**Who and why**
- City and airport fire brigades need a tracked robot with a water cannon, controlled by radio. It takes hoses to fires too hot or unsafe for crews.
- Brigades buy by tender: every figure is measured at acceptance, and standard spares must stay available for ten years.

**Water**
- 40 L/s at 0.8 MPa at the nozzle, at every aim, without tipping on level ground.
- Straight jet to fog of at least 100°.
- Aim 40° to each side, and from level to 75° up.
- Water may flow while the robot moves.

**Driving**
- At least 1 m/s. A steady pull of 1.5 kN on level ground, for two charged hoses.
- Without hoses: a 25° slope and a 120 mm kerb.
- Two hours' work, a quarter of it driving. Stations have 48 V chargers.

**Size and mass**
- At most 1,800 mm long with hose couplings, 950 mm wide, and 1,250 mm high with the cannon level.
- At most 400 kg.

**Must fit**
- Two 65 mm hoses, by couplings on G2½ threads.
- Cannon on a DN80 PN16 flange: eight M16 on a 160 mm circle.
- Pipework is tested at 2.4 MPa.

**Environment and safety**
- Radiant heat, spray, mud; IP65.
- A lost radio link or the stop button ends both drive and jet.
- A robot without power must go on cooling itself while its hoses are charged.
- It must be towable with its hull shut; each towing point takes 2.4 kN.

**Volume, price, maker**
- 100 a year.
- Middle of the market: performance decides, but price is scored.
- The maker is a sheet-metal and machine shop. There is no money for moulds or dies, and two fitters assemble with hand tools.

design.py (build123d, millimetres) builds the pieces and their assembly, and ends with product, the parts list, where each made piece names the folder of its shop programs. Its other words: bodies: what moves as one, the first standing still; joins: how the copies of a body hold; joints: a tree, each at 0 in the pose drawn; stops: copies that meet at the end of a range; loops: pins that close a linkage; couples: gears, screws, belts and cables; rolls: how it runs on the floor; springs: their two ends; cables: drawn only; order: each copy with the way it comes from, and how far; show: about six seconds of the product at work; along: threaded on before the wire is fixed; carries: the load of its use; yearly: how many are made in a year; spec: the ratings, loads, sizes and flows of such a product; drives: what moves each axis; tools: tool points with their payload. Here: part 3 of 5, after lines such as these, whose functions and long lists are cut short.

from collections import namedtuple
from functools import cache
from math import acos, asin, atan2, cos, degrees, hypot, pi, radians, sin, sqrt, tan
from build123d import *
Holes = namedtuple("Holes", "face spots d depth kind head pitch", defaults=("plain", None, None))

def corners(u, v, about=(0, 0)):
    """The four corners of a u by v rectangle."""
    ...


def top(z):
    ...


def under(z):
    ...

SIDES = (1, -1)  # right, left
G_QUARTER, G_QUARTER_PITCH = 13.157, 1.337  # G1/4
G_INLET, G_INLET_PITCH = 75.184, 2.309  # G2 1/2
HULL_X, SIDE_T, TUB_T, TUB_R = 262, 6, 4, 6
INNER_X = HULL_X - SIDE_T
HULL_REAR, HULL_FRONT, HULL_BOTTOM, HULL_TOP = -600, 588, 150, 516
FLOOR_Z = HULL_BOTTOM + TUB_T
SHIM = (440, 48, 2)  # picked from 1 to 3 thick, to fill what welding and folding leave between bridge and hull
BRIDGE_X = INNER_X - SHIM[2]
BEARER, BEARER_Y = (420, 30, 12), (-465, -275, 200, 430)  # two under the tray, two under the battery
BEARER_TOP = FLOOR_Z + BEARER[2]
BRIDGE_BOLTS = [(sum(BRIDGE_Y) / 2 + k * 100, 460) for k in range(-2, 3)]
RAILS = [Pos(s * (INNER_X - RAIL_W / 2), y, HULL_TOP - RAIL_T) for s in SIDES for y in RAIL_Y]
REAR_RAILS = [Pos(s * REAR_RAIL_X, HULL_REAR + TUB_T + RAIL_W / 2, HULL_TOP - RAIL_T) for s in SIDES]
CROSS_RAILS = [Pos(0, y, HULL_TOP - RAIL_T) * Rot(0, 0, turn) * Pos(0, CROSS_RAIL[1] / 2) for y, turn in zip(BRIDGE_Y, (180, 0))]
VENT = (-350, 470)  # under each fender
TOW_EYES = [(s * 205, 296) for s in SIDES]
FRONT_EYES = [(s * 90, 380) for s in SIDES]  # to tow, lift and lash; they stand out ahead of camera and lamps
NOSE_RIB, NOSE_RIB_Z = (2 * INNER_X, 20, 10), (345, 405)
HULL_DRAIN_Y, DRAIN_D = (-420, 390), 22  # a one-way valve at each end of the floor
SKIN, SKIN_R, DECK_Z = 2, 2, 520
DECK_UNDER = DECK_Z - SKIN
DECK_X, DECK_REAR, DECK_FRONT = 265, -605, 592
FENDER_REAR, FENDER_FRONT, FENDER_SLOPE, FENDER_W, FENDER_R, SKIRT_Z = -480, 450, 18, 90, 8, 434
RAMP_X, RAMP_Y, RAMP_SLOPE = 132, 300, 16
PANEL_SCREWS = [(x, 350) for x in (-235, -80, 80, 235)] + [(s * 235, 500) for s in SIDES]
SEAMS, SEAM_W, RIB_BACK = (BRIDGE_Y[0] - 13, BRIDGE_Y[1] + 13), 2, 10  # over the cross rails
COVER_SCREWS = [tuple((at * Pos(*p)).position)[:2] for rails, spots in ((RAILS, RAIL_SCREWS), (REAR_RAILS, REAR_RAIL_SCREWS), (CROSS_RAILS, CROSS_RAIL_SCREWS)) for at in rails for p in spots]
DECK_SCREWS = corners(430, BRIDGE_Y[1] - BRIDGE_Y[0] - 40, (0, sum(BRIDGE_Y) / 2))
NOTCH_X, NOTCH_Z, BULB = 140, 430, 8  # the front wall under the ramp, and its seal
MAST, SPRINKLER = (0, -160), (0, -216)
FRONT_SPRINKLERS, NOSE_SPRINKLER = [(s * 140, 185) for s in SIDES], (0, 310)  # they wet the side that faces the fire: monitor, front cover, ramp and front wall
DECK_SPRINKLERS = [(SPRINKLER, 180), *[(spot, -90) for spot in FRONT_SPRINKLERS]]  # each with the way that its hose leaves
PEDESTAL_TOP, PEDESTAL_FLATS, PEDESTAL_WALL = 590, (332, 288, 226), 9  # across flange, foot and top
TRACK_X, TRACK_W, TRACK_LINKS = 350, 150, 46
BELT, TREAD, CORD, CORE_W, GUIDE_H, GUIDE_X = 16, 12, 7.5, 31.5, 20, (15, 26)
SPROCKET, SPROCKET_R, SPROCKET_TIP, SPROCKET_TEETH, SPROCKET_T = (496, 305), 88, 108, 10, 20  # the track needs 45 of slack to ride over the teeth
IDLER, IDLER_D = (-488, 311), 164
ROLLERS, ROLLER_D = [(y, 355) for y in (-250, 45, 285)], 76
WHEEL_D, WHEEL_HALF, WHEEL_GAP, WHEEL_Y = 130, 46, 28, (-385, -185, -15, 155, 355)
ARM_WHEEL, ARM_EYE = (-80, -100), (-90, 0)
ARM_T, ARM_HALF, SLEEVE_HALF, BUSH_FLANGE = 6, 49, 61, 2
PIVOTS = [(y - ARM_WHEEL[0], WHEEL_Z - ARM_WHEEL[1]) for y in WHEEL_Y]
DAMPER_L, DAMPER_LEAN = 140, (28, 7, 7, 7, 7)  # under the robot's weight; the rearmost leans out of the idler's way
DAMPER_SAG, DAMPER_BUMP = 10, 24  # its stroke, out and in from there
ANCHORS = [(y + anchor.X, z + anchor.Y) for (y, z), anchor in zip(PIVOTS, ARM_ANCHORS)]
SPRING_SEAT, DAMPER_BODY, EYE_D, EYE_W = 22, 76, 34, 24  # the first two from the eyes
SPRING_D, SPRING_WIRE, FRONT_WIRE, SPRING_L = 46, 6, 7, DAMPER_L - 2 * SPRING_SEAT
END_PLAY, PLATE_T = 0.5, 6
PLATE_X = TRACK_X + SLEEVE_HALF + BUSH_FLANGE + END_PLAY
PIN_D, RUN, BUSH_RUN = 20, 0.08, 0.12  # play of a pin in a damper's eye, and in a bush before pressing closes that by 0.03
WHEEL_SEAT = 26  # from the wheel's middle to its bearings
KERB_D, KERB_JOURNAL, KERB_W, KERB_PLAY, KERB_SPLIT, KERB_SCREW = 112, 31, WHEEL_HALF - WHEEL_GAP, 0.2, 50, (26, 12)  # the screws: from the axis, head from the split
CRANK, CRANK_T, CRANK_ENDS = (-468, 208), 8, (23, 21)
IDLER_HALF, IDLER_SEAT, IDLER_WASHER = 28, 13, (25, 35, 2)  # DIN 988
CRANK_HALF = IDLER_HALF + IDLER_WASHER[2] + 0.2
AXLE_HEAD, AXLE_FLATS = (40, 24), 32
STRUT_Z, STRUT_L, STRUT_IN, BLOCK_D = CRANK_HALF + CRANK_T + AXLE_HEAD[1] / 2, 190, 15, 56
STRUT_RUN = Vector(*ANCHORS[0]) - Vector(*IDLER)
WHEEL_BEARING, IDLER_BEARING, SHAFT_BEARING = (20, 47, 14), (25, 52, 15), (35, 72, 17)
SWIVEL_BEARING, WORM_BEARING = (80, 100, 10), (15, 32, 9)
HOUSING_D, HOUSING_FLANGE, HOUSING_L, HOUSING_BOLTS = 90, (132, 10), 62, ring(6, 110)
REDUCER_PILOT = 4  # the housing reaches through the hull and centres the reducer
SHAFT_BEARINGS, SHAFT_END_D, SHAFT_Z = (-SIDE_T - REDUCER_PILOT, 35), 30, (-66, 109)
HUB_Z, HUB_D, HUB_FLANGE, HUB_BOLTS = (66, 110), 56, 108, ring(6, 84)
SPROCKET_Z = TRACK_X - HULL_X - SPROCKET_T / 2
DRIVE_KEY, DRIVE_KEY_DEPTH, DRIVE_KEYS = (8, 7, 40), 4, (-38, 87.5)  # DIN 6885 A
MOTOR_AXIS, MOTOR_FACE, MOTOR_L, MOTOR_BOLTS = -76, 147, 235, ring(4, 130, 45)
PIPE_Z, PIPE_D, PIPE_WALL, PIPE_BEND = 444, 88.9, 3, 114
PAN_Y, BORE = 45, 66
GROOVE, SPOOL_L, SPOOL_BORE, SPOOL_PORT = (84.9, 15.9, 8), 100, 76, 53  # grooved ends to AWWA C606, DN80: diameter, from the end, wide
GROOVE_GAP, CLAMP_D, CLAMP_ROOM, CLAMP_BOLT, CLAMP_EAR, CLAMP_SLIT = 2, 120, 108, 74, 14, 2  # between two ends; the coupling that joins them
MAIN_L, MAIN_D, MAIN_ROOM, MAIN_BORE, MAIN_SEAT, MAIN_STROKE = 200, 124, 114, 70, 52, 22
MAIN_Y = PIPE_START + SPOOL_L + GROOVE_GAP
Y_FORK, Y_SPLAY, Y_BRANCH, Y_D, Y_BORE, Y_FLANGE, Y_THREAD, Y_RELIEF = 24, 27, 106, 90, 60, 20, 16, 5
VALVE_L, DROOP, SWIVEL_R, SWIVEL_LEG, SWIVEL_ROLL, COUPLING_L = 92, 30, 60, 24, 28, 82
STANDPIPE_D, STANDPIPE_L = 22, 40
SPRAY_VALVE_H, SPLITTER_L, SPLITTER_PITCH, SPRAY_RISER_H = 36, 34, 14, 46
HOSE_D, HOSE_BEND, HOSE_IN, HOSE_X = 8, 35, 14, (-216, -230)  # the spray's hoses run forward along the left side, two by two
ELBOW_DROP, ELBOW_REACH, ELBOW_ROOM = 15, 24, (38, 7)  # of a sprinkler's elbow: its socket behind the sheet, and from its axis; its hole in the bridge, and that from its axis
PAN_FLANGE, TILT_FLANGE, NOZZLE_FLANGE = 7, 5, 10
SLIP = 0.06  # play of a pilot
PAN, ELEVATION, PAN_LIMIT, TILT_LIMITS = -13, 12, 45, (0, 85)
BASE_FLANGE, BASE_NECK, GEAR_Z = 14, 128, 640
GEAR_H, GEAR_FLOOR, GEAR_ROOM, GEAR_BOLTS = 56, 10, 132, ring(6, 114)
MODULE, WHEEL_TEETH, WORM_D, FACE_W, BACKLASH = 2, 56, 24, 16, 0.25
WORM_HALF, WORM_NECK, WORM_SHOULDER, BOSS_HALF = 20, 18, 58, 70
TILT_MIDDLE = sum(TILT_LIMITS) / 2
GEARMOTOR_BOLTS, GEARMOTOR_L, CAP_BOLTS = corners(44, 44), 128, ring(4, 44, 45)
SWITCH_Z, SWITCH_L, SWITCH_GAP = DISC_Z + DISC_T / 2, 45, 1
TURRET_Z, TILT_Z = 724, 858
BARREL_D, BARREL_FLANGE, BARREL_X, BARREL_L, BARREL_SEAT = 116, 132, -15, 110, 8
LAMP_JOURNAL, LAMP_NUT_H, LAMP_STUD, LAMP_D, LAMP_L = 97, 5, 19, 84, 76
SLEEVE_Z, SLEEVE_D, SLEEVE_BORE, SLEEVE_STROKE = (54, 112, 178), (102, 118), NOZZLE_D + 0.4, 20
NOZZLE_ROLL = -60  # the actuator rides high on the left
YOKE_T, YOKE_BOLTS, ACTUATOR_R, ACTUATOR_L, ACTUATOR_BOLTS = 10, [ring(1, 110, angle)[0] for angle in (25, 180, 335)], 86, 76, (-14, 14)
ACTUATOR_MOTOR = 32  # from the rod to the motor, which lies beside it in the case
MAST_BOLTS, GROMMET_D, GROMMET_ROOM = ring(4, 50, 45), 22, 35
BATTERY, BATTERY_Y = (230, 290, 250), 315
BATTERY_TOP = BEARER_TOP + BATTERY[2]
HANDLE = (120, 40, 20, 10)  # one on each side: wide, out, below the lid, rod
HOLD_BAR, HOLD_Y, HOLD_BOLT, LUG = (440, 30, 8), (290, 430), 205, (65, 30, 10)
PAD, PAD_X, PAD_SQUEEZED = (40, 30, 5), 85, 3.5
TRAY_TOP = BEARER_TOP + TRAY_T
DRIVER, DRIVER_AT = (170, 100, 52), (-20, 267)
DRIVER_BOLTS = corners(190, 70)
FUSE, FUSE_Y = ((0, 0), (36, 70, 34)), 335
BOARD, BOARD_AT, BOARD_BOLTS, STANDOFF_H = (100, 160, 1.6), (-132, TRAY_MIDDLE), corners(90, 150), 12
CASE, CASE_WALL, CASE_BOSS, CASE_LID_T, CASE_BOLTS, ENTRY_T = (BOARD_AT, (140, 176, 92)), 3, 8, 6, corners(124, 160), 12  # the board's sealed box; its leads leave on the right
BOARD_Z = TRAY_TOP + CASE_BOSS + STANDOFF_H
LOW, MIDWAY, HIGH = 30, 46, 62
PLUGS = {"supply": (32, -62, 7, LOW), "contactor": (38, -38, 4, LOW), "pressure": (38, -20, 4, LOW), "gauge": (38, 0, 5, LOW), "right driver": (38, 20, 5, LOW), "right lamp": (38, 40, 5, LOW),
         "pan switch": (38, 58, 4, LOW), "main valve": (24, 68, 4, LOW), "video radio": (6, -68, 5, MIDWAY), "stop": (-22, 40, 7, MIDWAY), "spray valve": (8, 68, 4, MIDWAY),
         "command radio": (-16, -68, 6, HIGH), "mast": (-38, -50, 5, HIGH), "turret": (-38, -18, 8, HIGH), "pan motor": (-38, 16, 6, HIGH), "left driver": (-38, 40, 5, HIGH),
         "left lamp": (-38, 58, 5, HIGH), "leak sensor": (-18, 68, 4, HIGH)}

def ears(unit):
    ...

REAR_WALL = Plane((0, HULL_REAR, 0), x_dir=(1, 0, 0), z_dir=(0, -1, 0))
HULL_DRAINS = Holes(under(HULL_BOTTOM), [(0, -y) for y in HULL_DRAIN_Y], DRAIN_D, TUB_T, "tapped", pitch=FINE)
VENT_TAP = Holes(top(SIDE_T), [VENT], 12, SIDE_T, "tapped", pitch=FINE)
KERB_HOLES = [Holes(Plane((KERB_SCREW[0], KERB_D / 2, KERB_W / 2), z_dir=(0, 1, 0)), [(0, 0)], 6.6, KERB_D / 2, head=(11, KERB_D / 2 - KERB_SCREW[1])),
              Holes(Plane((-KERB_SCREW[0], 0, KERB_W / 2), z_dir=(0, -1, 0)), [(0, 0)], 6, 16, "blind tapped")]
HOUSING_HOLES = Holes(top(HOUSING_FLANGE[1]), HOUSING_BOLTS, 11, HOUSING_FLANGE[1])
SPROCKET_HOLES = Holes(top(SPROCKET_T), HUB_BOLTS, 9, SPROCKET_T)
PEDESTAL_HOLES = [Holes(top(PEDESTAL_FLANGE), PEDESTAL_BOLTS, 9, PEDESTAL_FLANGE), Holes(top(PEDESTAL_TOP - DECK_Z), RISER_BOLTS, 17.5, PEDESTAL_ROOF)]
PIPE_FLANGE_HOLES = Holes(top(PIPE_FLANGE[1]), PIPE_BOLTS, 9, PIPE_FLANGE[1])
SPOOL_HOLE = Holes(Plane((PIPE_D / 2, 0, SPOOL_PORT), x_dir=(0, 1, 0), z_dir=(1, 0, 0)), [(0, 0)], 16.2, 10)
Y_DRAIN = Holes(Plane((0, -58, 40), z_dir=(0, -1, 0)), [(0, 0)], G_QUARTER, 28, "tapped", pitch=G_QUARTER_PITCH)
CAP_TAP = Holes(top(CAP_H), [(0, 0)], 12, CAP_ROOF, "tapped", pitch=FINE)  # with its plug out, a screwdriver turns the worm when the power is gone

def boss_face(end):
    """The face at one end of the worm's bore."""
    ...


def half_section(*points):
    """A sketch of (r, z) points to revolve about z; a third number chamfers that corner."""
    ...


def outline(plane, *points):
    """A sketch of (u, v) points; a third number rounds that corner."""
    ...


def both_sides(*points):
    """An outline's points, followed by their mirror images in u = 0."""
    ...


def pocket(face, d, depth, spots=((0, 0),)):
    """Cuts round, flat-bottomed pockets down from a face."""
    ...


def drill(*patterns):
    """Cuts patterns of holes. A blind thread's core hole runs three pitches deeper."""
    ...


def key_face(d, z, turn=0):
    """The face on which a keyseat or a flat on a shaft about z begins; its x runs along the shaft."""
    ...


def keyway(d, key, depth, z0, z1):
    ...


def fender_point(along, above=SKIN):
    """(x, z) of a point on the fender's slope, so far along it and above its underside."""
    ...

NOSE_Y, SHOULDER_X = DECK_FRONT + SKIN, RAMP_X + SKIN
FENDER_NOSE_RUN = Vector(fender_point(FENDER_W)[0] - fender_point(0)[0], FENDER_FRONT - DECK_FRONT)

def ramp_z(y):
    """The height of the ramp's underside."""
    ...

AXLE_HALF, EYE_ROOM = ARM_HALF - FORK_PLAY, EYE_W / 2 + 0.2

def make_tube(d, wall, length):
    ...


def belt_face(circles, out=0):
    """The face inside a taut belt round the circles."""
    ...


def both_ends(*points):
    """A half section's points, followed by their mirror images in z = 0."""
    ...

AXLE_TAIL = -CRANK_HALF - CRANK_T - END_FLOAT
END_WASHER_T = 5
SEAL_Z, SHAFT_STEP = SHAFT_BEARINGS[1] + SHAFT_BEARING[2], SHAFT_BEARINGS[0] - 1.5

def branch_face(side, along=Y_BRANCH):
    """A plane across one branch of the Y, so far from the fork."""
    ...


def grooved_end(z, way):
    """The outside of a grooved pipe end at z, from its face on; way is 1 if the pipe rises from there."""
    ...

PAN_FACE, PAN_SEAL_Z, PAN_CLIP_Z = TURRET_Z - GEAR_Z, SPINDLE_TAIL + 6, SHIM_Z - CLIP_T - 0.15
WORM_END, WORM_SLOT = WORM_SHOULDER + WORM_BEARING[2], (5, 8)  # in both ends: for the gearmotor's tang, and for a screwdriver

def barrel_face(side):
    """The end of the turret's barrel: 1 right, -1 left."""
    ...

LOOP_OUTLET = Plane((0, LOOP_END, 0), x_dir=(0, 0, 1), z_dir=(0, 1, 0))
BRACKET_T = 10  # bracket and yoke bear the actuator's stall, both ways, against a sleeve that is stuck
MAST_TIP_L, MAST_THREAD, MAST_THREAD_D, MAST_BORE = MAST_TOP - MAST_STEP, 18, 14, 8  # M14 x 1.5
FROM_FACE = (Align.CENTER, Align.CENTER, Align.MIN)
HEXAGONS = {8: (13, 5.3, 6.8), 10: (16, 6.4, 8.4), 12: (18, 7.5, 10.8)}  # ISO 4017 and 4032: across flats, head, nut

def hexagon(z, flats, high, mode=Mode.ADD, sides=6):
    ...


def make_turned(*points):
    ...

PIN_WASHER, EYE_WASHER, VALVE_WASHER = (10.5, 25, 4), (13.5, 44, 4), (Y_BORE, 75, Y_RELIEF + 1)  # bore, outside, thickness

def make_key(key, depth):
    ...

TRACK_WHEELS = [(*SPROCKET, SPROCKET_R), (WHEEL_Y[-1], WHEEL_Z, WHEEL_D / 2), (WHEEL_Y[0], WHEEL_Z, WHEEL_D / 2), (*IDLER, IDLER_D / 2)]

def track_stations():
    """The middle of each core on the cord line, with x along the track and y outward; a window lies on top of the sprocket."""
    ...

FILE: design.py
def make_track():
    """Tread bars outside, two rows of guide lugs inside, and a window for the sprocket between the steel cores, which keep their width where the track bends."""
    inner, outer, cores = -CORD, BELT - CORD + TREAD, track_stations()
    bar = outline(Plane.XY, (-16, 0), (16, 0), (11, outer + 1), (-11, outer + 1))
    lug = outline(Plane.XY, (-13, 0), (-13, inner), (-5, inner - GUIDE_H), (5, inner - GUIDE_H), (13, inner), (13, 0))
    with BuildSketch() as bars:
        add([at * bar for at in cores])
        add(belt_face(TRACK_WHEELS, BELT + TREAD), mode=Mode.INTERSECT)
    with BuildPart() as part:
        extrude(belt_face(TRACK_WHEELS, BELT) - belt_face(TRACK_WHEELS), TRACK_W / 2, both=True)
        extrude(bars.sketch, TRACK_W / 2, both=True)
        add([Pos(0, 0, z) * at * Solid.extrude(lug.face(), (0, 0, GUIDE_X[1] - GUIDE_X[0])) for at in cores for z in (GUIDE_X[0], -GUIDE_X[1])])
        with BuildSketch():
            for core, following in zip(cores, cores[1:] + cores[:1]):
                Polygon(*[(at * Pos(u * CORE_W / 2, v * 12)).position for at, u, v in ((core, 1, -1), (following, -1, -1), (following, -1, 1), (core, 1, 1))], align=None)
        extrude(amount=SPROCKET_T / 2 + 2, both=True, mode=Mode.SUBTRACT)
    return part.part


def damper_eye(z):
    with BuildSketch(Plane.YZ) as sketch:
        with Locations((0, z)):
            Circle(EYE_D / 2)
    extrude(sketch.sketch, EYE_W / 2, both=True)


PISTON_D, PISTON_Z, PISTON_H = 20, -56, 8


def make_damper_body():
    guide = PISTON_Z - DAMPER_SAG
    with BuildPart() as part:
        damper_eye(0)
        revolve(half_section((0, -12), (9, -12), (9, -SPRING_SEAT + 6), (SPRING_D / 2, -SPRING_SEAT + 6, 2), (SPRING_D / 2, -SPRING_SEAT), (12, -SPRING_SEAT), (12, -DAMPER_BODY), (5.05, -DAMPER_BODY),
                             (5.05, guide), (PISTON_D / 2 + 0.05, guide), (PISTON_D / 2 + 0.05, -SPRING_SEAT), (0, -SPRING_SEAT)))
        pocket(Plane.YZ.offset(EYE_W / 2), PIN_D, EYE_W)
    return part.part


def make_damper_rod():
    """Its bump stop meets the body at one end of the stroke, and its piston the rod's guide at the other."""
    seat, bump = SPRING_SEAT - DAMPER_L, -DAMPER_BODY - DAMPER_BUMP
    with BuildPart() as part:
        damper_eye(-DAMPER_L)
        revolve(half_section((0, 12 - DAMPER_L), (9, 12 - DAMPER_L), (9, seat - 6), (SPRING_D / 2, seat - 6, 2), (SPRING_D / 2, seat), (11, seat), (11, bump, 2), (5, bump),
                             (5, PISTON_Z), (PISTON_D / 2, PISTON_Z), (PISTON_D / 2, PISTON_Z + PISTON_H), (0, PISTON_Z + PISTON_H)))
        pocket(Plane.YZ.offset(EYE_W / 2), PIN_D, EYE_W, [(0, -DAMPER_L)])
    return part.part


def make_suspension_spring(wire):
    return make_tube(SPRING_D, wire, SPRING_L)


MOTOR_PLANE = Plane((MOTOR_FACE, 0, MOTOR_AXIS), x_dir=(0, 0, -1), z_dir=(1, 0, 0))
REDUCER_TAPS = [Holes(top(-SIDE_T), HOUSING_BOLTS, 10, 18), Holes(MOTOR_PLANE, MOTOR_BOLTS, 8, 12)]
MOTOR_KEY = (6, 6, 28)
LEVER_Z, LEVER_EYE, ABUTMENT = 186, 106, (226, 230)  # the brake's lever, and the bracket for its cable's sheath


def make_reducer_case():
    with BuildPart() as part:
        with BuildSketch(top(-SIDE_T)):
            RectangleRounded(130, 130, 18)
        extrude(amount=-130)
        with BuildSketch(MOTOR_PLANE):
            Circle(54)
        extrude(amount=60 - MOTOR_FACE)
        with BuildSketch(MOTOR_PLANE):
            RectangleRounded(115, 115, 10)
        extrude(amount=-12)
        pocket(top(-SIDE_T), 50.2, 96)
        pocket(top(-SIDE_T), HOUSING_D + SLIP, REDUCER_PILOT + 0.5)
        pocket(MOTOR_PLANE, 32.2, MOTOR_FACE - 10)
        pocket(MOTOR_PLANE, 80, 4)
        drill(*REDUCER_TAPS)
    return part.part


def make_reducer_output():
    with BuildPart() as part:
        revolve(half_section((0, -101), (25, -101), (25, SHAFT_STEP - 0.5), (SHAFT_END_D / 2, SHAFT_STEP - 0.5, 1), (SHAFT_END_D / 2, SHAFT_Z[0] - 3), (0, SHAFT_Z[0] - 3)))
        keyway(SHAFT_END_D, DRIVE_KEY, DRIVE_KEY_DEPTH, SHAFT_Z[0], 0)
    return part.part


def make_reducer_input():
    with BuildPart() as part:
        revolve(half_section((0, 25.2 - MOTOR_FACE), (16, 25.2 - MOTOR_FACE), (16, -5), (9.5, -5, 1), (9.5, -42), (0, -42)))
        keyway(19, MOTOR_KEY, 3.5, -42, 0)
    return part.part


def make_motor_stator():
    """With the brake and the encoder on its tail. The terminal box and the lever that frees the brake for towing stand on +x."""
    with BuildPart() as part:
        with BuildSketch():
            RectangleRounded(115, 115, 10)
        extrude(amount=10)
        revolve(half_section((0, -3), (39.97, -3), (39.97, 0), (55, 0), (55, 160, 3), (50, 160), (50, 212, 3), (38, 212), (38, MOTOR_L, 4), (0, MOTOR_L)))
        extrude(outline(top(95), (40, -28), (74, -28, 5), (74, 28, 5), (40, 28)), 56)
        extrude(outline(top(ABUTMENT[0]), (30, -8), (LEVER_EYE + 8, -8, 4), (LEVER_EYE + 8, 8, 4), (30, 8)), ABUTMENT[1] - ABUTMENT[0])
        pocket(top(ABUTMENT[1]), 3, ABUTMENT[1] - ABUTMENT[0], [(LEVER_EYE, 0)])
        lever = Plane((45, 0, LEVER_Z), x_dir=(0, 0, 1), z_dir=(1, 0, 0))
        revolve(lever * half_section((0, 0), (4, 0), (4, 50), (8, 52), (8, 70, 3), (0, 70)), Axis(lever.origin, lever.z_dir))
        revolve(half_section((0, -3), (9.6, -3), (9.6, 29), (31, 29), (31, 141), (9.6, 141), (9.6, 221), (0, 221)), mode=Mode.SUBTRACT)
        pocket(top(10), 9, 10, MOTOR_BOLTS)
    return part.part


def make_motor_rotor():
    with BuildPart() as part:
        revolve(half_section((0, -40), (9.5, -40, 1), (9.5, 30), (30, 30), (30, 140), (9.5, 140), (9.5, 220), (0, 220)))
        add(key_face(19, -22).location * make_key(MOTOR_KEY, 3.5))
    return part.part


def make_gearmotor_case():
    deep = BOSS_HALF - WORM_END
    with BuildPart() as part:
        with BuildSketch():
            RectangleRounded(GEAR_H - 1, GEAR_H - 1, 4)
        extrude(amount=8)
        revolve(half_section((0, 0), (13, 0), (13, -deep), (15.97, -deep), (15.97, 0), (26, 0), (26, 52, 1), (24, 52), (24, 56), (25.5, 56), (25.5, 112, 2), (22, 112), (22, GEARMOTOR_L, 3), (0, GEARMOTOR_L)))
        revolve(half_section((0, 0), (6.05, 0), (6.05, 59), (15, 59), (15, 105), (0, 105)), mode=Mode.SUBTRACT)
        pocket(top(8), 5.5, 8, GEARMOTOR_BOLTS)
    return part.part


def make_gearmotor_shaft():
    deep = BOSS_HALF - WORM_END
    with BuildPart() as part:
        revolve(half_section((0, 0.5 - deep), (6, 0.5 - deep), (6, 59.5), (14, 59.5), (14, 104.5), (0, 104.5)))
        with Locations((0, 0, 0.5 - deep)):
            Box(WORM_SLOT[0] - 0.05, 10, WORM_SLOT[1], align=(Align.CENTER, Align.CENTER, Align.MAX))
    return part.part


def make_home_switch():
    return make_turned((0, -SWITCH_L), (4, -SWITCH_L, 0.5), (4, 0, 1), (0, 0))


ACTUATOR_TAPS = Holes(under(0), [(u, 0) for u in ACTUATOR_BOLTS], 4, 9)
ROD_END = SLEEVE_Z[1] - YOKE_T - NOZZLE_FLANGE - BRACKET_T


def make_actuator_case():
    with BuildPart() as part:
        with BuildSketch():
            with Locations((0, ACTUATOR_MOTOR / 2)):
                RectangleRounded(42, 38 + ACTUATOR_MOTOR, 12)
        extrude(amount=ACTUATOR_L)
        fillet(part.edges().group_by(Axis.Z)[-1], 4)
        pocket(top(ACTUATOR_L), 12.1, ACTUATOR_L - 12)
        drill(ACTUATOR_TAPS)
    return part.part


def make_actuator_rod():
    return make_turned((0, 12), (6, 12), (6, ROD_END), (3, ROD_END), (3, ROD_END - 13), (0, ROD_END - 13))


def make_searchlight():
    """A drum on an M10 stud; it shines along +x, and a thin nut locks its aim."""
    axis = Plane((-16, 0, LAMP_D / 2 + 4), x_dir=(0, 0, 1), z_dir=(1, 0, 0))
    r, half = LAMP_D / 2, LAMP_L / 2
    with BuildPart() as part:
        revolve(axis * half_section((0, -half), (r - 16, -half), (r - 6, 6 - half), (r - 2, 16 - half), (r - 2, half - 22), (r, half - 22), (r, half, 2), (r - 7, half), (r - 7, half - 4), (0, half - 4)), Axis(axis.origin, axis.z_dir))
        revolve(half_section((0, -LAMP_STUD), (5, -LAMP_STUD, 0.6), (5, 0), (12.5, 0), (12.5, 20), (0, 20)))
    return part.part


def make_junction_box():
    with BuildPart() as part:
        with BuildSketch():
            RectangleRounded(70, 20, 5)
        extrude(amount=3)
        with BuildSketch():
            RectangleRounded(48, 36, 5)
        extrude(amount=22)
        pocket(top(3), 4.5, 3, [(s * 30, 0) for s in SIDES])
    return part.part


G_SOCKET = Y_THREAD + Y_RELIEF  # G threads seal on a washer, in the room behind the male end


def make_check_valve():
    r, thread = Y_BORE / 2, G_INLET / 2
    with BuildPart() as part:
        hexagon(12, 90, 20, sides=8)
        revolve(half_section((0, -Y_THREAD), (thread, -Y_THREAD, 1.5), (thread, 0), (44, 0), (44, 40), (47, 46), (47, VALVE_L - 14), (44, VALVE_L - 10), (44, VALVE_L), (0, VALVE_L)))
        revolve(half_section((0, -Y_THREAD), (r, -Y_THREAD), (r, 30), (39, 40), (39, 58), (r, 66), (r, VALVE_L - G_SOCKET), (thread, VALVE_L - G_SOCKET), (thread, VALVE_L), (0, VALVE_L)), mode=Mode.SUBTRACT)
    return part.part


SWIVEL_END = Pos(0, -SWIVEL_R, SWIVEL_LEG) * Rot(DROOP, 0, 0) * Pos(0, SWIVEL_R, SWIVEL_LEG)


def make_swivel_elbow():
    r, thread = Y_BORE / 2, G_INLET / 2
    end = half_section((r, -Y_THREAD), (thread, -Y_THREAD, 1.5), (thread, 0), (46, 0, 1.5), (46, SWIVEL_LEG - 6, 1.5), (40, SWIVEL_LEG - 6), (40, SWIVEL_LEG), (r, SWIVEL_LEG))
    with BuildPart() as part:
        revolve(end)
        with BuildSketch(top(SWIVEL_LEG)):
            Circle(40)
            Circle(r, mode=Mode.SUBTRACT)
        revolve(axis=Axis((0, -SWIVEL_R, SWIVEL_LEG), (1, 0, 0)), revolution_arc=DROOP)
        revolve(SWIVEL_END * Rot(180, 0, 0) * end, Axis.Z.located(SWIVEL_END))
    return part.part


def make_inlet_coupling():
    """65 mm fire coupling with two claws."""
    r, thread = Y_BORE / 2, G_INLET / 2
    with BuildPart() as part:
        revolve(half_section((thread, 0), (44, 0, 1), (44, 26), (50, 32), (50, COUPLING_L - 14, 2), (r + 3, COUPLING_L - 14), (r, G_SOCKET + 5), (r, G_SOCKET), (thread, G_SOCKET)))
        for turn in (70, 250):
            revolve(Rot(0, 0, turn) * half_section((41, COUPLING_L - 15), (46, COUPLING_L - 15), (46, COUPLING_L - 5), (49, COUPLING_L - 5), (49, COUPLING_L), (41, COUPLING_L)), Axis.Z, 40)
        with PolarLocations(45, 6):
            Box(8, 7, 28, align=FROM_FACE)
    return part.part


def make_weld_elbow():
    with BuildPart() as part:
        with BuildSketch(Plane.XZ):
            Circle(PIPE_D / 2)
            Circle(PIPE_D / 2 - PIPE_WALL, mode=Mode.SUBTRACT)
        revolve(axis=Axis((0, 0, PIPE_BEND), (1, 0, 0)), revolution_arc=90)
    return part.part


def make_quarter_fitting(*points):
    """A brass fitting on a G1/4 thread, with a hexagon."""
    with BuildPart() as part:
        revolve(half_section((0, -10), (G_QUARTER / 2, -10, 1), (G_QUARTER / 2, 0), *points))
        hexagon(0, 19, 8)
        pocket(top(8), 6, 18)
    return part.part


def make_sprinkler():
    """Its jet strikes a slotted deflector on two thin arms: part of the water is thrown back on the sheet that it stands on, and the rest all round and beyond."""
    with BuildPart() as part:
        add(make_quarter_fitting((8, 0), (8, 12), (0, 12)))
        pocket(top(12), 2.5, 4)
        with Locations(*[(s * 6.5, 0, 12) for s in SIDES]):
            Box(2, 1.5, 11, align=FROM_FACE)
        with BuildSketch(top(23)):
            Circle(12)
            with PolarLocations(9, 8, 22.5):
                Rectangle(8, 1.5, mode=Mode.SUBTRACT)
        extrude(amount=1.5)
    return part.part


def make_sprinkler_riser():
    with BuildPart() as part:
        add(make_quarter_fitting((9, 0), (9, SPRAY_RISER_H, 0.5), (0, SPRAY_RISER_H)))
        pocket(top(SPRAY_RISER_H), G_QUARTER, 12)
        pocket(top(SPRAY_RISER_H), 6, SPRAY_RISER_H)
    return part.part


def make_spray_elbow():
    """Behind a sheet, it is the nut of the sprinkler that stands on it; its hose leaves on +x."""
    mouth = Plane((ELBOW_REACH, 0, -ELBOW_DROP), x_dir=(0, 0, 1), z_dir=(1, 0, 0))
    with BuildPart() as part:
        hexagon(-ELBOW_DROP - 7, 19, ELBOW_DROP + 7)
        with Locations(mouth):
            Cylinder(6, ELBOW_REACH, align=(Align.CENTER, Align.CENTER, Align.MAX))
        pocket(top(0), G_QUARTER, 10)
        pocket(top(0), 7, ELBOW_DROP + 4)
        pocket(mouth, 6, ELBOW_REACH)
        pocket(mouth, HOSE_D, HOSE_IN)
    return part.part


def make_spray_splitter():
    outlets = corners(SPLITTER_PITCH, SPLITTER_PITCH)
    with BuildPart() as part:
        add(make_quarter_fitting((8, 0), (8, 8), (17, 8, 1), (17, SPLITTER_L, 1), (0, SPLITTER_L)))
        pocket(top(16), 26, 6)
        pocket(top(10), 6, 2)
        pocket(top(SPLITTER_L), 6, SPLITTER_L - 16, outlets)
        pocket(top(SPLITTER_L), HOSE_D, HOSE_IN, outlets)
    return part.part


def make_hose(name):
    line = [Vector(*p) for p in HOSES[name]]
    with BuildPart() as part:
        with BuildLine() as path:
            FilletPolyline(*line, radius=HOSE_BEND)
        with BuildSketch(Plane(line[0], z_dir=line[1] - line[0])):
            Circle(HOSE_D / 2)
            Circle(HOSE_D / 2 - 1, mode=Mode.SUBTRACT)
        sweep(path=path.line)
    return part.part


POD = (MAIN_SEAT + MAIN_STROKE + 10, 140)  # the piston's cylinder, on three ribs
PILOT_X, PILOT_COIL = 86, (130, 50)  # along the valve, and out from its axis


def make_main_valve():
    """The water runs along z. The pilot block stands on +x, with the coil and the cap of the limiting pilot on +y."""
    r, room, bore = MAIN_D / 2, MAIN_ROOM / 2, MAIN_BORE / 2
    with BuildPart() as part:
        extrude(outline(top(60), (room - 10, -20), (PILOT_X + 18, -20, 4), (PILOT_X + 18, 20, 4), (room - 10, 20)), 90)
        for z, d in ((PILOT_COIL[0], 30), (82, 24)):
            with Locations(Plane((PILOT_X, 0, z), z_dir=(0, 1, 0))):
                Cylinder(d / 2, PILOT_COIL[1], align=FROM_FACE)
        revolve(half_section((0, 0), *grooved_end(0, 1), (PIPE_D / 2, 32), (r, 46), (r, MAIN_L - 50), (PIPE_D / 2, MAIN_L - 32), *grooved_end(MAIN_L, -1)[::-1], (0, MAIN_L)))
        revolve(half_section((0, 0), (SPOOL_BORE / 2, 0), (bore, 30), (bore, MAIN_SEAT), (room, MAIN_SEAT), (room, MAIN_L - 52), (SPOOL_BORE / 2, MAIN_L - 33), (SPOOL_BORE / 2, MAIN_L), (0, MAIN_L)), mode=Mode.SUBTRACT)
        with BuildSketch(top(POD[0] + 16)):
            with PolarLocations(MAIN_D / 4, 3):
                Rectangle(MAIN_ROOM / 2, 6)
        extrude(amount=POD[1] - POD[0] - 22)
        revolve(half_section((0, POD[0]), (28, POD[0]), (28, POD[1]), (0, POD[1] + 20)))
        pocket(under(POD[0]), 40.1, 50)
    return part.part


def make_main_piston():
    """Open. The water's own pressure shuts it on the seat unless the pilot vents its cylinder; the pilot's passages are left out"""
    face = MAIN_SEAT + MAIN_STROKE
    return make_turned((0, face), (MAIN_BORE / 2 + 3, face), (MAIN_BORE / 2 + 3, POD[0], 3), (20, POD[0]), (20, POD[0] + 48), (0, POD[0] + 48))


CLAMP_KEY = [GROOVE_GAP / 2 + GROOVE[1], GROOVE_GAP / 2 + GROOVE[1] + GROOVE[2] - 0.4]


def make_coupling_half():
    """The screws draw its two keys onto the floors of the grooves, before its ears meet the other half's."""
    near, far = CLAMP_KEY
    with BuildPart() as part:
        revolve(half_section(*both_ends((0, far), (CLAMP_D / 2, far, 4))), revolution_arc=180)
        extrude(outline(top(-15), *both_sides((CLAMP_BOLT + 14, 0), (CLAMP_BOLT + 14, CLAMP_EAR))), 30)
        split(bisect_by=Plane.ZX.offset(CLAMP_SLIT / 2))
        pocket(top(far), GROOVE[0], 2 * far)
        pocket(top(near), CLAMP_ROOM, 2 * near)
        pocket(CLAMP_FACE, 11, CLAMP_EAR, CLAMP_SPOTS)
    return part.part


CLAMP_FACE, CLAMP_SPOTS = Plane((0, CLAMP_EAR, 0), x_dir=(1, 0, 0), z_dir=(0, 1, 0)), [(s * CLAMP_BOLT, 0) for s in SIDES]


def make_coupling_gasket():
    """Stretched over both pipe ends, and squeezed by the coupling."""
    return make_turned(*both_ends((PIPE_D / 2 - 1, CLAMP_KEY[0] - 1, 1), (CLAMP_ROOM / 2 + 0.3, CLAMP_KEY[0] - 1, 2)))


COIL_Z, COIL_END = 22, 52


def make_spray_valve():
    """Its coil stands out on +x."""
    coil = Plane((0, 0, COIL_Z), x_dir=(0, 0, 1), z_dir=(1, 0, 0))
    with BuildPart() as part:
        add(make_quarter_fitting((8, 0), (8, 8), (12, 8, 1), (12, SPRAY_VALVE_H, 1), (0, SPRAY_VALVE_H)))
        revolve(coil * half_section((0, 8), (7, 8), (7, 16), (13, 16, 1), (13, COIL_END, 2), (0, COIL_END)), Axis(coil.origin, coil.z_dir))
        pocket(top(SPRAY_VALVE_H), G_QUARTER, 12)
        pocket(top(SPRAY_VALVE_H), 6, SPRAY_VALVE_H)
    return part.part


PRESSURE_SENSOR_L = 60


def make_pressure_sensor():
    return make_quarter_fitting((9, 0), (9, 8), (11, 8), (11, PRESSURE_SENSOR_L - 12, 1), (6, PRESSURE_SENSOR_L - 12), (6, PRESSURE_SENSOR_L), (0, PRESSURE_SENSOR_L))


def make_drain_cock():
    with BuildPart() as part:
        add(make_quarter_fitting((9, 0), (9, 26), (5, 28), (5, 36), (0, 36)))
        extrude(outline(Plane.YZ.offset(6), (-3, 13), (3, 13), (3, 34, 2), (-3, 34, 2)), 8)
    return part.part


def make_drain_valve():
    """Flush with the floor. Its membrane, drawn shut, lifts under 5 of water and keeps out what stands outside."""
    with BuildPart() as part:
        revolve(half_section((0, -TUB_T), (DRAIN_D / 2, -TUB_T, 0.5), (DRAIN_D / 2, 0), (0, 0)))
        hexagon(0, 27, 9)
        pocket(under(-TUB_T), 16, TUB_T + 4)
        pocket(top(9), 22, 4)
    return part.part


def make_grommet():
    r = GROMMET_D / 2
    return make_turned((r - 0.35, -3), (r + 2.5, -3), (r + 4, -1), (r + 4, 0), (r + 3, 0), (r + 3, SKIN), (r + 6, SKIN), (r + 6, SKIN + 3, 1), (r - 0.35, SKIN + 3))


def make_tow_eye():
    with BuildPart() as part:
        revolve(half_section((0, -20), (6, -20, 1), (6, 0), (15, 0), (15, 5), (10, 10), (0, 10)))
        with Locations((0, 0, 26)):
            Torus(21, 5.5, rotation=(0, 90, 0))
    return part.part


def make_panel_part(d, neck, *points):
    """Something round that stands on a panel, with a threaded neck through it."""
    return make_turned((0, -neck), (d / 2, -neck, 1), (d / 2, 0), *points)


PANEL_NECK, DECK_NECK, GUARD_T = 36, 12, 3


def make_stop_button():
    return make_panel_part(22, PANEL_NECK, (14, 0), (14, 8), (9, 8), (9, 16), (17, 16), (17, 22), (12, 26), (0, 27))


def make_stop_guard():
    return make_turned((11.2, 0), (29, 0), (29, 10, 1), (26, 10), (24, GUARD_T), (11.2, GUARD_T))


def make_battery_gauge():
    with BuildPart() as part:
        add(make_panel_part(22, PANEL_NECK, (0, 0)))
        extrude(outline(Plane.XY, *[(*p, 5) for p in corners(72, 48)]), 7)
        extrude(outline(top(7), *[(*p, 2) for p in corners(58, 32)]), -1, mode=Mode.SUBTRACT)
    return part.part


def make_charge_socket():
    return make_panel_part(22, PANEL_NECK, (23, 0), (23, 4, 1), (18, 4), (18, 20, 2), (6, 20), (6, 23, 1), (0, 23))


def make_isolator():
    with BuildPart() as part:
        add(make_panel_part(22, PANEL_NECK, (19, 0), (19, 6, 2), (13, 6), (13, 12), (0, 12)))
        extrude(outline(top(12), *[(*p, 3) for p in corners(8, 34)]), 12)
    return part.part


def make_brake_handle():
    with BuildPart() as part:
        add(make_panel_part(22, PANEL_NECK, (15, 0), (15, 5, 1), (9, 7), (9, 18, 2), (4, 18), (4, 30), (0, 30)))
        extrude(outline(top(30), *[(*p, 5) for p in corners(14, 60)]), 12)
    return part.part


def make_work_lamp():
    return make_panel_part(22, 16, (30, 0), (40, 10), (40, 26, 2), (34, 26), (34, 23), (0, 25))


def make_camera():
    return make_panel_part(22, 16, (22, 0), (22, 26, 2), (14, 26), (12, 22), (0, 23))


def make_vent():
    return make_panel_part(VENT_TAP.d, SIDE_T, (8.5, 0), (8.5, 7, 1), (0, 7))


def make_nose_seal():
    """Clipped on the edge of the front wall's notch. Ramp and cheeks squeeze its hollow bulb from 8 to 6; it is drawn nearly so."""
    wall, lap, into = Plane.XZ.offset(-HULL_FRONT), 2, 0.5
    notch = lambda plane, out: outline(plane, *both_sides((NOTCH_X + out, HULL_TOP), (NOTCH_X + out, NOTCH_Z - out, BULB + out)))
    with BuildPart() as part:
        extrude(notch(wall.offset(-lap), BULB), TUB_T + 2 * lap)
        extrude(notch(wall, 2 * BULB) - notch(wall, 0), TUB_T, mode=Mode.SUBTRACT)
        extrude(outline(Plane.YZ, (RAMP_Y, DECK_UNDER + into), (NOSE_Y, ramp_z(NOSE_Y) + into), (NOSE_Y, DECK_Z)), SHOULDER_X - into, both=True, mode=Mode.SUBTRACT)
    return part.part


def make_antenna():
    return make_panel_part(16, DECK_NECK, (14, 0), (14, 22, 3), (8, 26), (6, 44), (1.5, 48), (1.5, 118), (4.5, 122), (4.5, 146), (1.5, 150), (1.5, 250), (0, 250))


def make_gland():
    with BuildPart() as part:
        revolve(half_section((0, -8), (8, -8), (8, 0), (7.6, 0), (7.6, 5.5), (10.6, 5.5), (10.6, 19), (7.6, 25), (0, 25)))
        hexagon(0, 19, 3.5)
        pocket(top(25), 9, 33)
    return part.part


def make_sensor_head():
    """Gas and temperature detector behind louvres, and above it the window of a camera that sees the jet ahead and the hoses behind; under a rain cap."""
    louvres = [p for z, high in ((16, 5), (28, 5), (44, 18)) for p in ((20, z), (17, z), (17, z + high), (20, z + high))]
    return make_turned((MAST_THREAD_D / 2, 0), (14, 0), (20, 8), *louvres, (20, 66), (29, 74), (29, 86, 3), (0, 90), (0, MAST_THREAD + 4), (MAST_THREAD_D / 2, MAST_THREAD + 4))


def make_reflector():
    with BuildPart() as part:
        extrude(outline(Plane.XY, *[(*p, 4) for p in corners(18, 46)]), 5)
    return part.part


def make_battery():
    wide, out, below, rod = HANDLE
    side, z = BATTERY[0] / 2, BATTERY[2] - below
    with BuildPart() as part:
        with BuildLine(top(z)) as bow:
            FilletPolyline((side, -wide / 2), (side + out, -wide / 2), (side + out, wide / 2), (side, wide / 2), radius=rod + 2)
        with BuildSketch(Plane((side, -wide / 2, z), z_dir=(1, 0, 0))):
            Circle(rod / 2)
        mirror(sweep(path=bow.line), Plane.YZ)
        Box(*BATTERY, align=FROM_FACE)
        fillet(part.edges(Select.LAST).filter_by(Axis.Y).sort_by(SortBy.LENGTH)[-4:], 6)
        with Locations(*[(x, POST_Y - BATTERY_Y, BATTERY[2]) for x in BATTERY_POSTS]):
            Cylinder(10, POST_H, align=FROM_FACE)
        drill(FUSE_TAPS)
    return part.part


BATTERY_POSTS, POST_Y, POST_H = (-95, -60, 60, 95), 385, 12  # minus, minus, plus, charging plug; each under its insulating cap
FUSE_TAPS = Holes(top(BATTERY[2]), [(v, FUSE_Y - BATTERY_Y) for u, v in ears(FUSE)], 4, 8)


def make_unit(unit, fins=0, corner=4, ear=3):
    """A potted unit with two ears."""
    wide, long, high = unit[1]
    with BuildPart() as part:
        with BuildSketch():
            RectangleRounded(20, long + 26, 5)
        extrude(amount=ear)
        with BuildSketch():
            RectangleRounded(wide, long, corner)
        extrude(amount=high)
        if fins:
            with BuildSketch(top(high)):
                with GridLocations(wide / (fins + 1), 1, fins, 1):
                    Rectangle(4, long)
            extrude(amount=-6, mode=Mode.SUBTRACT)
        pocket(top(ear), 4.5, ear, ears(((0, 0), unit[1])))
    return part.part


CASE_EAR = 4.5
CASE_TAPS = [Holes(top(CASE[1][2]), CASE_BOLTS, 4, 12), Holes(top(CASE_BOSS), BOARD_BOLTS, 3, 6.5)]

def make_board_box():
    """Die-cast. A split frame on its right wall takes the leads with their plugs on, each in a rubber insert."""
    (wide, long, high), board = CASE[1], CASE_BOSS + STANDOFF_H
    entry = Plane((wide / 2 + ENTRY_T, 0, board), x_dir=(0, 1, 0), z_dir=(1, 0, 0))
    with BuildPart() as part:
        add(make_unit(CASE, corner=8, ear=CASE_EAR))
        with BuildSketch(top(high)):
            RectangleRounded(wide - 2 * CASE_WALL, long - 2 * CASE_WALL, 5)
            with Locations(*CASE_BOLTS):
                RectangleRounded(14, 14, 4, mode=Mode.SUBTRACT)
        extrude(amount=CASE_WALL - high, mode=Mode.SUBTRACT)
        with Locations(*BOARD_BOLTS):
            Cylinder(4.5, CASE_BOSS, align=FROM_FACE)
        extrude(outline(entry, *both_sides((long / 2 - 9, LOW - 10, 4), (long / 2 - 9, HIGH + 9, 4))), -ENTRY_T)
        for _, y, d, rise in PLUGS.values():
            pocket(entry, d, ENTRY_T + CASE_WALL + 1, [(y, rise)])
        drill(*CASE_TAPS)
    return part.part


def make_box_lid():
    """Its seal lies in a groove of the rim"""
    wide, long, _ = CASE[1]
    with BuildPart() as part:
        with BuildSketch():
            RectangleRounded(wide, long, 8)
        extrude(amount=CASE_LID_T)
        chamfer(part.edges().group_by(Axis.Z)[-1], 1)
        pocket(top(CASE_LID_T), 4.5, CASE_LID_T, CASE_BOLTS)
    return part.part


def make_motor_driver():
    with BuildPart() as part:
        with BuildSketch():
            RectangleRounded(DRIVER[0] + 38, DRIVER[1], 6)
        extrude(amount=6)
        with BuildSketch():
            RectangleRounded(*DRIVER[:2], 6)
        extrude(amount=DRIVER[2])
        pocket(top(6), 6.6, 6, DRIVER_BOLTS)
    return part.part


def make_standoff():
    with BuildPart() as part:
        hexagon(0, 5.5, STANDOFF_H)
        revolve(half_section((0, -6), (1.5, -6), (1.5, 0), (0, 0)))
        pocket(top(STANDOFF_H), 3, 7)
    return part.part


# Places

def flank(side, x, y, z):
    """On one side of the robot, with x forward and z outward."""
    return Plane((side * x, y, z), x_dir=(0, 1, 0), z_dir=(side, 0, 0)).location


def upright(side, x, t=0, y=0, z=0):
    """A plate drawn in side view, t thick, with its inner face x from the middle."""
    return Plane((x if side > 0 else -x - t, y, z), x_dir=(0, 1, 0), z_dir=(1, 0, 0)).location


def across(y):
    """A plate drawn in rear view, with its front face at y, on the right and on the left."""
    return [Plane((0, y - SKIN * (s < 0), 0), x_dir=(s, 0, 0), z_dir=(0, -s, 0)).location for s in SIDES]


def on(at, face, spots=((0, 0),), lift=0):
    """Places on a face of the piece that lies at at."""
    return [at * face.location * Pos(u, v, lift) for u, v in spots]


def in_holes(at, holes, lift=0):
    """Places for screws in a pattern of holes, on the floor of their counterbores."""
    return on(at, holes.face, holes.spots, lift - (holes.head[1] if holes.head else 0))


def at_front(places, front=True):
    """Of the places on all ten arms, those on the two front ones, or on the others."""
    return [at for k, at in enumerate(places) if ((k + 1) % len(PIVOTS) == 0) == front]


FLIP, ORIGIN = Rot(180, 0, 0), Location()
FRONT_WALL = Plane((0, HULL_FRONT, 0), x_dir=(-1, 0, 0), z_dir=(0, 1, 0))
PANEL = REAR_WALL.offset(SKIN)
EYES = on(ORIGIN, REAR_WALL, TOW_EYES) + on(ORIGIN, FRONT_WALL, FRONT_EYES)
PINS = [*PIVOTS, *ROLLERS, CRANK]
ARMS = [upright(s, TRACK_X, 0, *p) for s in SIDES for p in PIVOTS]
WHEELS = [at * Pos(*ARM_WHEEL) for at in ARMS]
DAMPERS = [Pos(s * TRACK_X, *p) * Rot(-lean, 0, 0) for s in SIDES for p, lean in zip(ANCHORS, DAMPER_LEAN)]
SPRING_FEET = [at * Pos(0, 0, SPRING_SEAT - DAMPER_L) for at in DAMPERS]
KERB_HALVES = [at * Pos(0, 0, z) * Rot(0, 0, KERB_SPLIT + turn) for at in at_front(ARMS) for z in (WHEEL_GAP, -WHEEL_HALF) for turn in (0, 180)]
DRIVES = [flank(s, HULL_X, *SPROCKET) * Rot(0, 0, 180) for s in SIDES]  # the motors point to the rear
MOTORS = [at * MOTOR_PLANE.location for at in DRIVES]
STATORS = [at * Rot(0, 0, -90 * s) for at, s in zip(MOTORS, SIDES)]
CRANKS = [upright(s, TRACK_X, 0, *CRANK) for s in SIDES]
IDLERS = [flank(s, TRACK_X, *IDLER) * Rot(0, 0, s * degrees(atan2(STRUT_RUN.Y, STRUT_RUN.X))) for s in SIDES]  # x runs along the strut
STRUTS = [at * Plane((0, 0, STRUT_Z), x_dir=(0, 1, 0), z_dir=(1, 0, 0)).location for at in IDLERS]
INNER_WASHERS = [flank(s, INNER_X, *p) * FLIP for s in SIDES for p in PINS + ANCHORS]
OUTER_WASHERS = [flank(s, PLATE_X + PLATE_T, *p) for s in SIDES for p in PINS + ANCHORS]
DRIVERS = [flank(s, INNER_X, *DRIVER_AT) * FLIP for s in SIDES]
Y_AT = PANEL.location * Pos(0, PIPE_Z)
VALVES = [Y_AT * branch_face(s).location for s in SIDES]
SWIVELS = [at * Pos(0, 0, VALVE_L) * Rot(0, 0, -s * SWIVEL_ROLL) for at, s in zip(VALVES, SIDES)]
PIPE_FLANGE_AT = REAR_WALL.offset(-TUB_T).location * Pos(0, PIPE_Z) * FLIP
MAIN_AT = Plane((0, MAIN_Y, PIPE_Z), x_dir=(1, 0, 0), z_dir=(0, 1, 0)).location  # the pilot's coil hangs down
SPOOLS = [MAIN_AT * Pos(0, 0, -GROOVE_GAP) * Rot(0, 180, 0), MAIN_AT * Pos(0, 0, MAIN_L + GROOVE_GAP)]
CLAMPS = [MAIN_AT * Pos(0, 0, z) * Rot(0, 0, 180) for z in (-GROOVE_GAP / 2, MAIN_L + GROOVE_GAP / 2)]
STANDPIPES = [at * SPOOL_HOLE.face.location for at in SPOOLS]  # for the spray, ahead of the main valve; for the pressure sensor, behind it
SPRAY_VALVE_AT = STANDPIPES[0] * Pos(0, 0, STANDPIPE_L)
SPLITTER_AT = SPRAY_VALVE_AT * Pos(0, 0, SPRAY_VALVE_H)
ELBOWS = [Pos(*spot, DECK_UNDER) * Rot(0, 0, turn) for spot, turn in DECK_SPRINKLERS] + on(ORIGIN, FRONT_WALL, [NOSE_SPRINKLER], -TUB_T)
CASE_AT = Pos(*BOARD_AT, TRAY_TOP)


def hose(lane, level, until, *corners_passed, elbow):
    """The corners of a hose: from the splitter to its lane, along that until a y, and on into an elbow."""
    x, y, z = (SPLITTER_AT * Pos(level * -SPLITTER_PITCH / 2, (lane - 0.5) * SPLITTER_PITCH, SPLITTER_L - HOSE_IN)).position
    return [(x, y, z), (HOSE_X[lane], y, z), (HOSE_X[lane], until, z), *corners_passed, (ELBOWS[elbow] * Pos(ELBOW_REACH - HOSE_IN, 0, -ELBOW_DROP)).position]


HOSE_Z, RIB_MIDDLE = DECK_UNDER - ELBOW_DROP, HULL_FRONT - TUB_T - NOSE_RIB[1] / 2
HOSES = {
    "Rear spray hose": hose(0, 1, -310, (-190, SPRINKLER[1], HOSE_Z), elbow=0),
    "Right spray hose": hose(0, -1, 20, (-110, 115, 490), (FRONT_SPRINKLERS[0][0], 115, HOSE_Z), elbow=1),
    "Left spray hose": hose(1, -1, 70, (FRONT_SPRINKLERS[1][0], 130, HOSE_Z), elbow=2),
    "Nose spray hose": hose(1, 1, RIB_MIDDLE, (HOSE_X[1], RIB_MIDDLE, NOSE_SPRINKLER[1]), (-90, HULL_FRONT - TUB_T - ELBOW_DROP, NOSE_SPRINKLER[1]), elbow=3),
}
PEDESTAL_AT, BASE_AT, MAST_AT = Pos(0, PAN_Y, DECK_Z), Pos(0, PAN_Y, PEDESTAL_TOP), Pos(*MAST, DECK_Z)
TRAY_AT, BOARD_PLACE = Pos(0, 0, BEARER_TOP), Pos(*BOARD_AT, BOARD_Z)
BATTERY_AT, HOLD_BARS = Pos(0, BATTERY_Y, BEARER_TOP), [Pos(0, y, BATTERY_TOP + PAD_SQUEEZED) for y in HOLD_Y]
RIB_Y = [seam + SKIN / 2 + s * RIB_BACK for seam in SEAMS for s in (-1, 1)]
FENDER_NOSES = [Plane((s * fender_point(0)[0], DECK_FRONT, 0), x_dir=(s * FENDER_NOSE_RUN.X, FENDER_NOSE_RUN.Y, 0), z_dir=(FENDER_NOSE_RUN.Y, -s * FENDER_NOSE_RUN.X, 0)).location * Pos(0, 0, -SKIN * (s > 0)) for s in SIDES]

PAN_GEAR = Pos(0, PAN_Y, GEAR_Z)
PAN_SPINDLE = PAN_GEAR * Rot(0, 0, PAN)
TURRET = PAN_SPINDLE * Pos(0, 0, PAN_FACE)
TILT_GEAR = TURRET * barrel_face(-1).location
TILT_SPINDLE = TILT_GEAR * Rot(0, 0, -ELEVATION)
LOOP = TURRET * Pos(0, 0, TILT_Z - TURRET_Z) * Rot(ELEVATION, 0, 0)
NOZZLE = LOOP * LOOP_OUTLET.location * Rot(0, 0, NOZZLE_ROLL)
ACTUATOR = NOZZLE * Pos(ACTUATOR_R, 0, NOZZLE_FLANGE + BRACKET_T)
YOKE = NOZZLE * Pos(0, 0, SLEEVE_Z[1] - YOKE_T)
GEARS = [(PAN_GEAR, -1, PAN), (TILT_GEAR, 1, TILT_MIDDLE - ELEVATION)]  # housing, the motor's end, the wheel's angle
WORM_WHEELS = [at * Rot(0, 0, angle) for at, _, angle in GEARS]
GEARMOTORS = [at * boss_face(end).location for at, end, _ in GEARS]
WORM_CAPS = [at * boss_face(-end).location for at, end, _ in GEARS]
WORMS = [motor * Pos(0, 0, -BOSS_HALF) * Rot(0, 0, end * WHEEL_TEETH * angle + 90 - 90 * end) for motor, (_, end, angle) in zip(GEARMOTORS, GEARS)]
SWIVEL_BEARINGS = [PAN_GEAR * Pos(0, 0, -BARREL_SEAT)] + [TILT_GEAR * Pos(0, 0, z) for z in (BARREL_SEAT - BARREL_L - SWIVEL_BEARING[2], -BARREL_SEAT)]
WORM_BEARINGS = [at * Pos(0, 0, z) for at in WORMS for z in (WORM_SHOULDER, -WORM_END)]
WHEEL_BEARINGS = [at * Pos(0, 0, z) for at in WHEELS for z in (WHEEL_SEAT, -WHEEL_SEAT - WHEEL_BEARING[2])]
IDLER_BEARINGS = [at * Pos(0, 0, z) for at in IDLERS for z in (-IDLER_HALF, IDLER_SEAT)]
SHAFT_BEARING_PLACES = [at * Pos(0, 0, z) for at in DRIVES for z in SHAFT_BEARINGS]
PANEL_NUT_H, DECK_NUT_H = 6, 5

AT = {
    "Hull tub": [ORIGIN],
    "Hull side": [upright(s, INNER_X, SIDE_T) for s in SIDES],
    "Floor bearer": [Pos(0, y, FLOOR_Z) for y in BEARER_Y],
    "Deck rail": RAILS,
    "Rear rail": REAR_RAILS,
    "Cross rail": CROSS_RAILS,
    "Vent": [flank(s, HULL_X, *VENT) for s in SIDES],
    "Nose rib": [Pos(0, RIB_MIDDLE, z) for z in NOSE_RIB_Z],
    "Drain valve": in_holes(ORIGIN, HULL_DRAINS),
    "Screw plug": [p for at in WORM_CAPS for p in in_holes(at, CAP_TAP)],
    "Bridge": [ORIGIN],
    "Bridge shim": [upright(s, BRIDGE_X, SHIM[2]) for s in SIDES],
    "Bridge screw": [flank(s, HULL_X, *p) for s in SIDES for p in BRIDGE_BOLTS],
    "Tow eye": EYES,
    "Tow eye washer": [at * Pos(0, 0, -TUB_T - EYE_WASHER[2]) for at in EYES],
    "Tow eye nut": [at * Pos(0, 0, -TUB_T - EYE_WASHER[2] - HEXAGONS[12][2]) for at in EYES],
    "Deck": [ORIGIN],
    "Rear cover": [ORIGIN],
    "Front cover": [ORIGIN],
    "Fender rib": [at for y in RIB_Y for at in across(y)],
    "Fender end": across(FENDER_REAR),
    "Fender nose": FENDER_NOSES,
    "Deck nose": across(NOSE_Y),
    "Ramp": [Pos(0, RAMP_Y, DECK_UNDER) * Rot(-RAMP_SLOPE, 0, 0)],
    "Ramp cheek": [upright(s, RAMP_X, SKIN) for s in SIDES],
    "Reflector": on(ORIGIN, Plane.XZ.offset(SKIN - FENDER_REAR), [(s * 284, 472) for s in SIDES]),
    "Deck gasket": [Pos(0, 0, HULL_TOP)],
    "Nose seal": [ORIGIN],
    "Cover spacer": on(ORIGIN, top(HULL_TOP), COVER_SCREWS),
    "Cover screw": on(ORIGIN, top(DECK_Z), COVER_SCREWS),
    "Deck screw": on(ORIGIN, top(DECK_Z), DECK_SCREWS),
    "Rear panel": [ORIGIN],
    "Panel screw": on(ORIGIN, PANEL, PANEL_SCREWS),
    "Pedestal": [PEDESTAL_AT],
    "Pedestal screw": in_holes(PEDESTAL_AT, PEDESTAL_HOLES[0]),

    "Track": [upright(s, TRACK_X) for s in SIDES],
    "Outer plate": [upright(s, PLATE_X, PLATE_T) for s in SIDES],
    "Pivot pin": [flank(s, HULL_X, *p) for s in SIDES for p in PINS],
    "Anchor pin": [flank(s, HULL_X, *p) for s in SIDES for p in ANCHORS],
    "Anchor spacer": [flank(s, TRACK_X + EYE_ROOM, *p) for s in SIDES for p in ANCHORS[1:]],
    "Inner pin washer": INNER_WASHERS,
    "Inner pin screw": [at * Pos(0, 0, PIN_WASHER[2]) for at in INNER_WASHERS],
    "Outer pin washer": OUTER_WASHERS,
    "Outer pin screw": [at * Pos(0, 0, PIN_WASHER[2]) for at in OUTER_WASHERS],
    "Arm plate": [at * Pos(0, 0, z) for at in ARMS for z in (ARM_HALF, -ARM_HALF - ARM_T)],
    "Arm sleeve": at_front(ARMS, False),
    "Front sleeve": at_front(ARMS),
    "Kerb roller": KERB_HALVES,
    "Roller screw": [p for at in KERB_HALVES for p in in_holes(at, KERB_HOLES[0])],
    "Arm bush": [at * turn * Pos(0, 0, SLEEVE_HALF) for at in ARMS + CRANKS for turn in (ORIGIN, FLIP)],
    "Arm screw": [at * Pos(*p) * turn * Pos(0, 0, ARM_HALF + ARM_T) for at in ARMS for turn in (ORIGIN, FLIP) for p in (ARM_WHEEL, ARM_EYE)],
    "Wheel axle": WHEELS,
    "Road wheel": WHEELS,
    "Wheel bearing inner": WHEEL_BEARINGS,
    "Wheel bearing outer": WHEEL_BEARINGS,
    "Wheel spacer": [at * turn * Pos(0, 0, WHEEL_SEAT + WHEEL_BEARING[2]) for at in WHEELS for turn in (ORIGIN, FLIP)],
    "Damper pin": [at * Pos(*ARM_EYE) for at in ARMS],
    "Damper spacer": [at * Pos(*ARM_EYE, EYE_ROOM) for at in ARMS],
    "Damper body": at_front(DAMPERS, False),
    "Damper rod": at_front(DAMPERS, False),
    "Suspension spring": at_front(SPRING_FEET, False),
    "Front damper body": at_front(DAMPERS),
    "Front damper rod": at_front(DAMPERS),
    "Front spring": at_front(SPRING_FEET),
    "Return roller": [flank(s, TRACK_X, *p) for s in SIDES for p in ROLLERS],
    "Crank sleeve": CRANKS,
    "Crank roller": [at * turn for at in CRANKS for turn in (ORIGIN, FLIP)],
    "Crank plate": [at * Pos(0, 0, z) for at in CRANKS for z in (CRANK_HALF, -CRANK_HALF - CRANK_T)],
    "Idler axle": IDLERS,
    "Idler washer": [at * turn * Pos(0, 0, IDLER_HALF) for at in IDLERS for turn in (ORIGIN, FLIP)],
    "Tension block": [at * Pos(STRUT_RUN.length, 0) for at in IDLERS],
    "Tension screw": [at * Pos(0, 0, STRUT_RUN.length - BLOCK_D / 2 + STRUT_IN) for at in STRUTS],
    "Tension nut": [at * turn * Pos(0, 0, AXLE_FLATS / 2) for at in STRUTS for turn in (ORIGIN, FLIP)],
    "Idler": IDLERS,
    "Idler bearing inner": IDLER_BEARINGS,
    "Idler bearing outer": IDLER_BEARINGS,
    "Idler spacer": [at * Pos(0, 0, -IDLER_SEAT) for at in IDLERS],
    "End washer": [at * Pos(0, 0, HUB_Z[1]) for at in DRIVES] + [at * FLIP * Pos(0, 0, -AXLE_TAIL) for at in IDLERS],
    "End screw": [at * Pos(0, 0, HUB_Z[1] + END_WASHER_T) for at in DRIVES] + [at * FLIP * Pos(0, 0, END_WASHER_T - AXLE_TAIL) for at in IDLERS],

    "Reducer case": DRIVES,
    "Reducer output": DRIVES,
    "Reducer input": MOTORS,
    "Motor stator": STATORS,
    "Motor rotor": MOTORS,
    "Motor screw": [p for at in MOTORS for p in on(at, top(10), MOTOR_BOLTS)],
    "Bearing housing": DRIVES,
    "Housing screw": [p for at in DRIVES for p in in_holes(at, HOUSING_HOLES)],
    "Shaft bearing inner": SHAFT_BEARING_PLACES,
    "Shaft bearing outer": SHAFT_BEARING_PLACES,
    "Shaft seal": [at * Pos(0, 0, SEAL_Z) for at in DRIVES],
    "Output shaft": DRIVES,
    "Drive key": [at * key_face(SHAFT_END_D, z).location for at in DRIVES for z in DRIVE_KEYS],
    "Sprocket hub": DRIVES,
    "Sprocket": [at * Pos(0, 0, SPROCKET_Z) for at in DRIVES],
    "Sprocket screw": [p for at in DRIVES for p in in_holes(at * Pos(0, 0, SPROCKET_Z), SPROCKET_HOLES)],

    "Inlet Y": [Y_AT],
    "Valve washer": [at * Pos(0, 0, -G_SOCKET) for at in VALVES + SWIVELS + [at * SWIVEL_END * FLIP for at in SWIVELS]],
    "Check valve": VALVES,
    "Swivel elbow": SWIVELS,
    "Inlet coupling": [at * SWIVEL_END for at in SWIVELS],
    "Drain cock": in_holes(Y_AT, Y_DRAIN),
    "Pipe flange": [PIPE_FLANGE_AT],
    "Pipe screw": in_holes(PIPE_FLANGE_AT, PIPE_FLANGE_HOLES),
    "Pipe spool": SPOOLS,
    "Main valve": [MAIN_AT],
    "Main piston": [MAIN_AT],
    "Coupling gasket": CLAMPS,
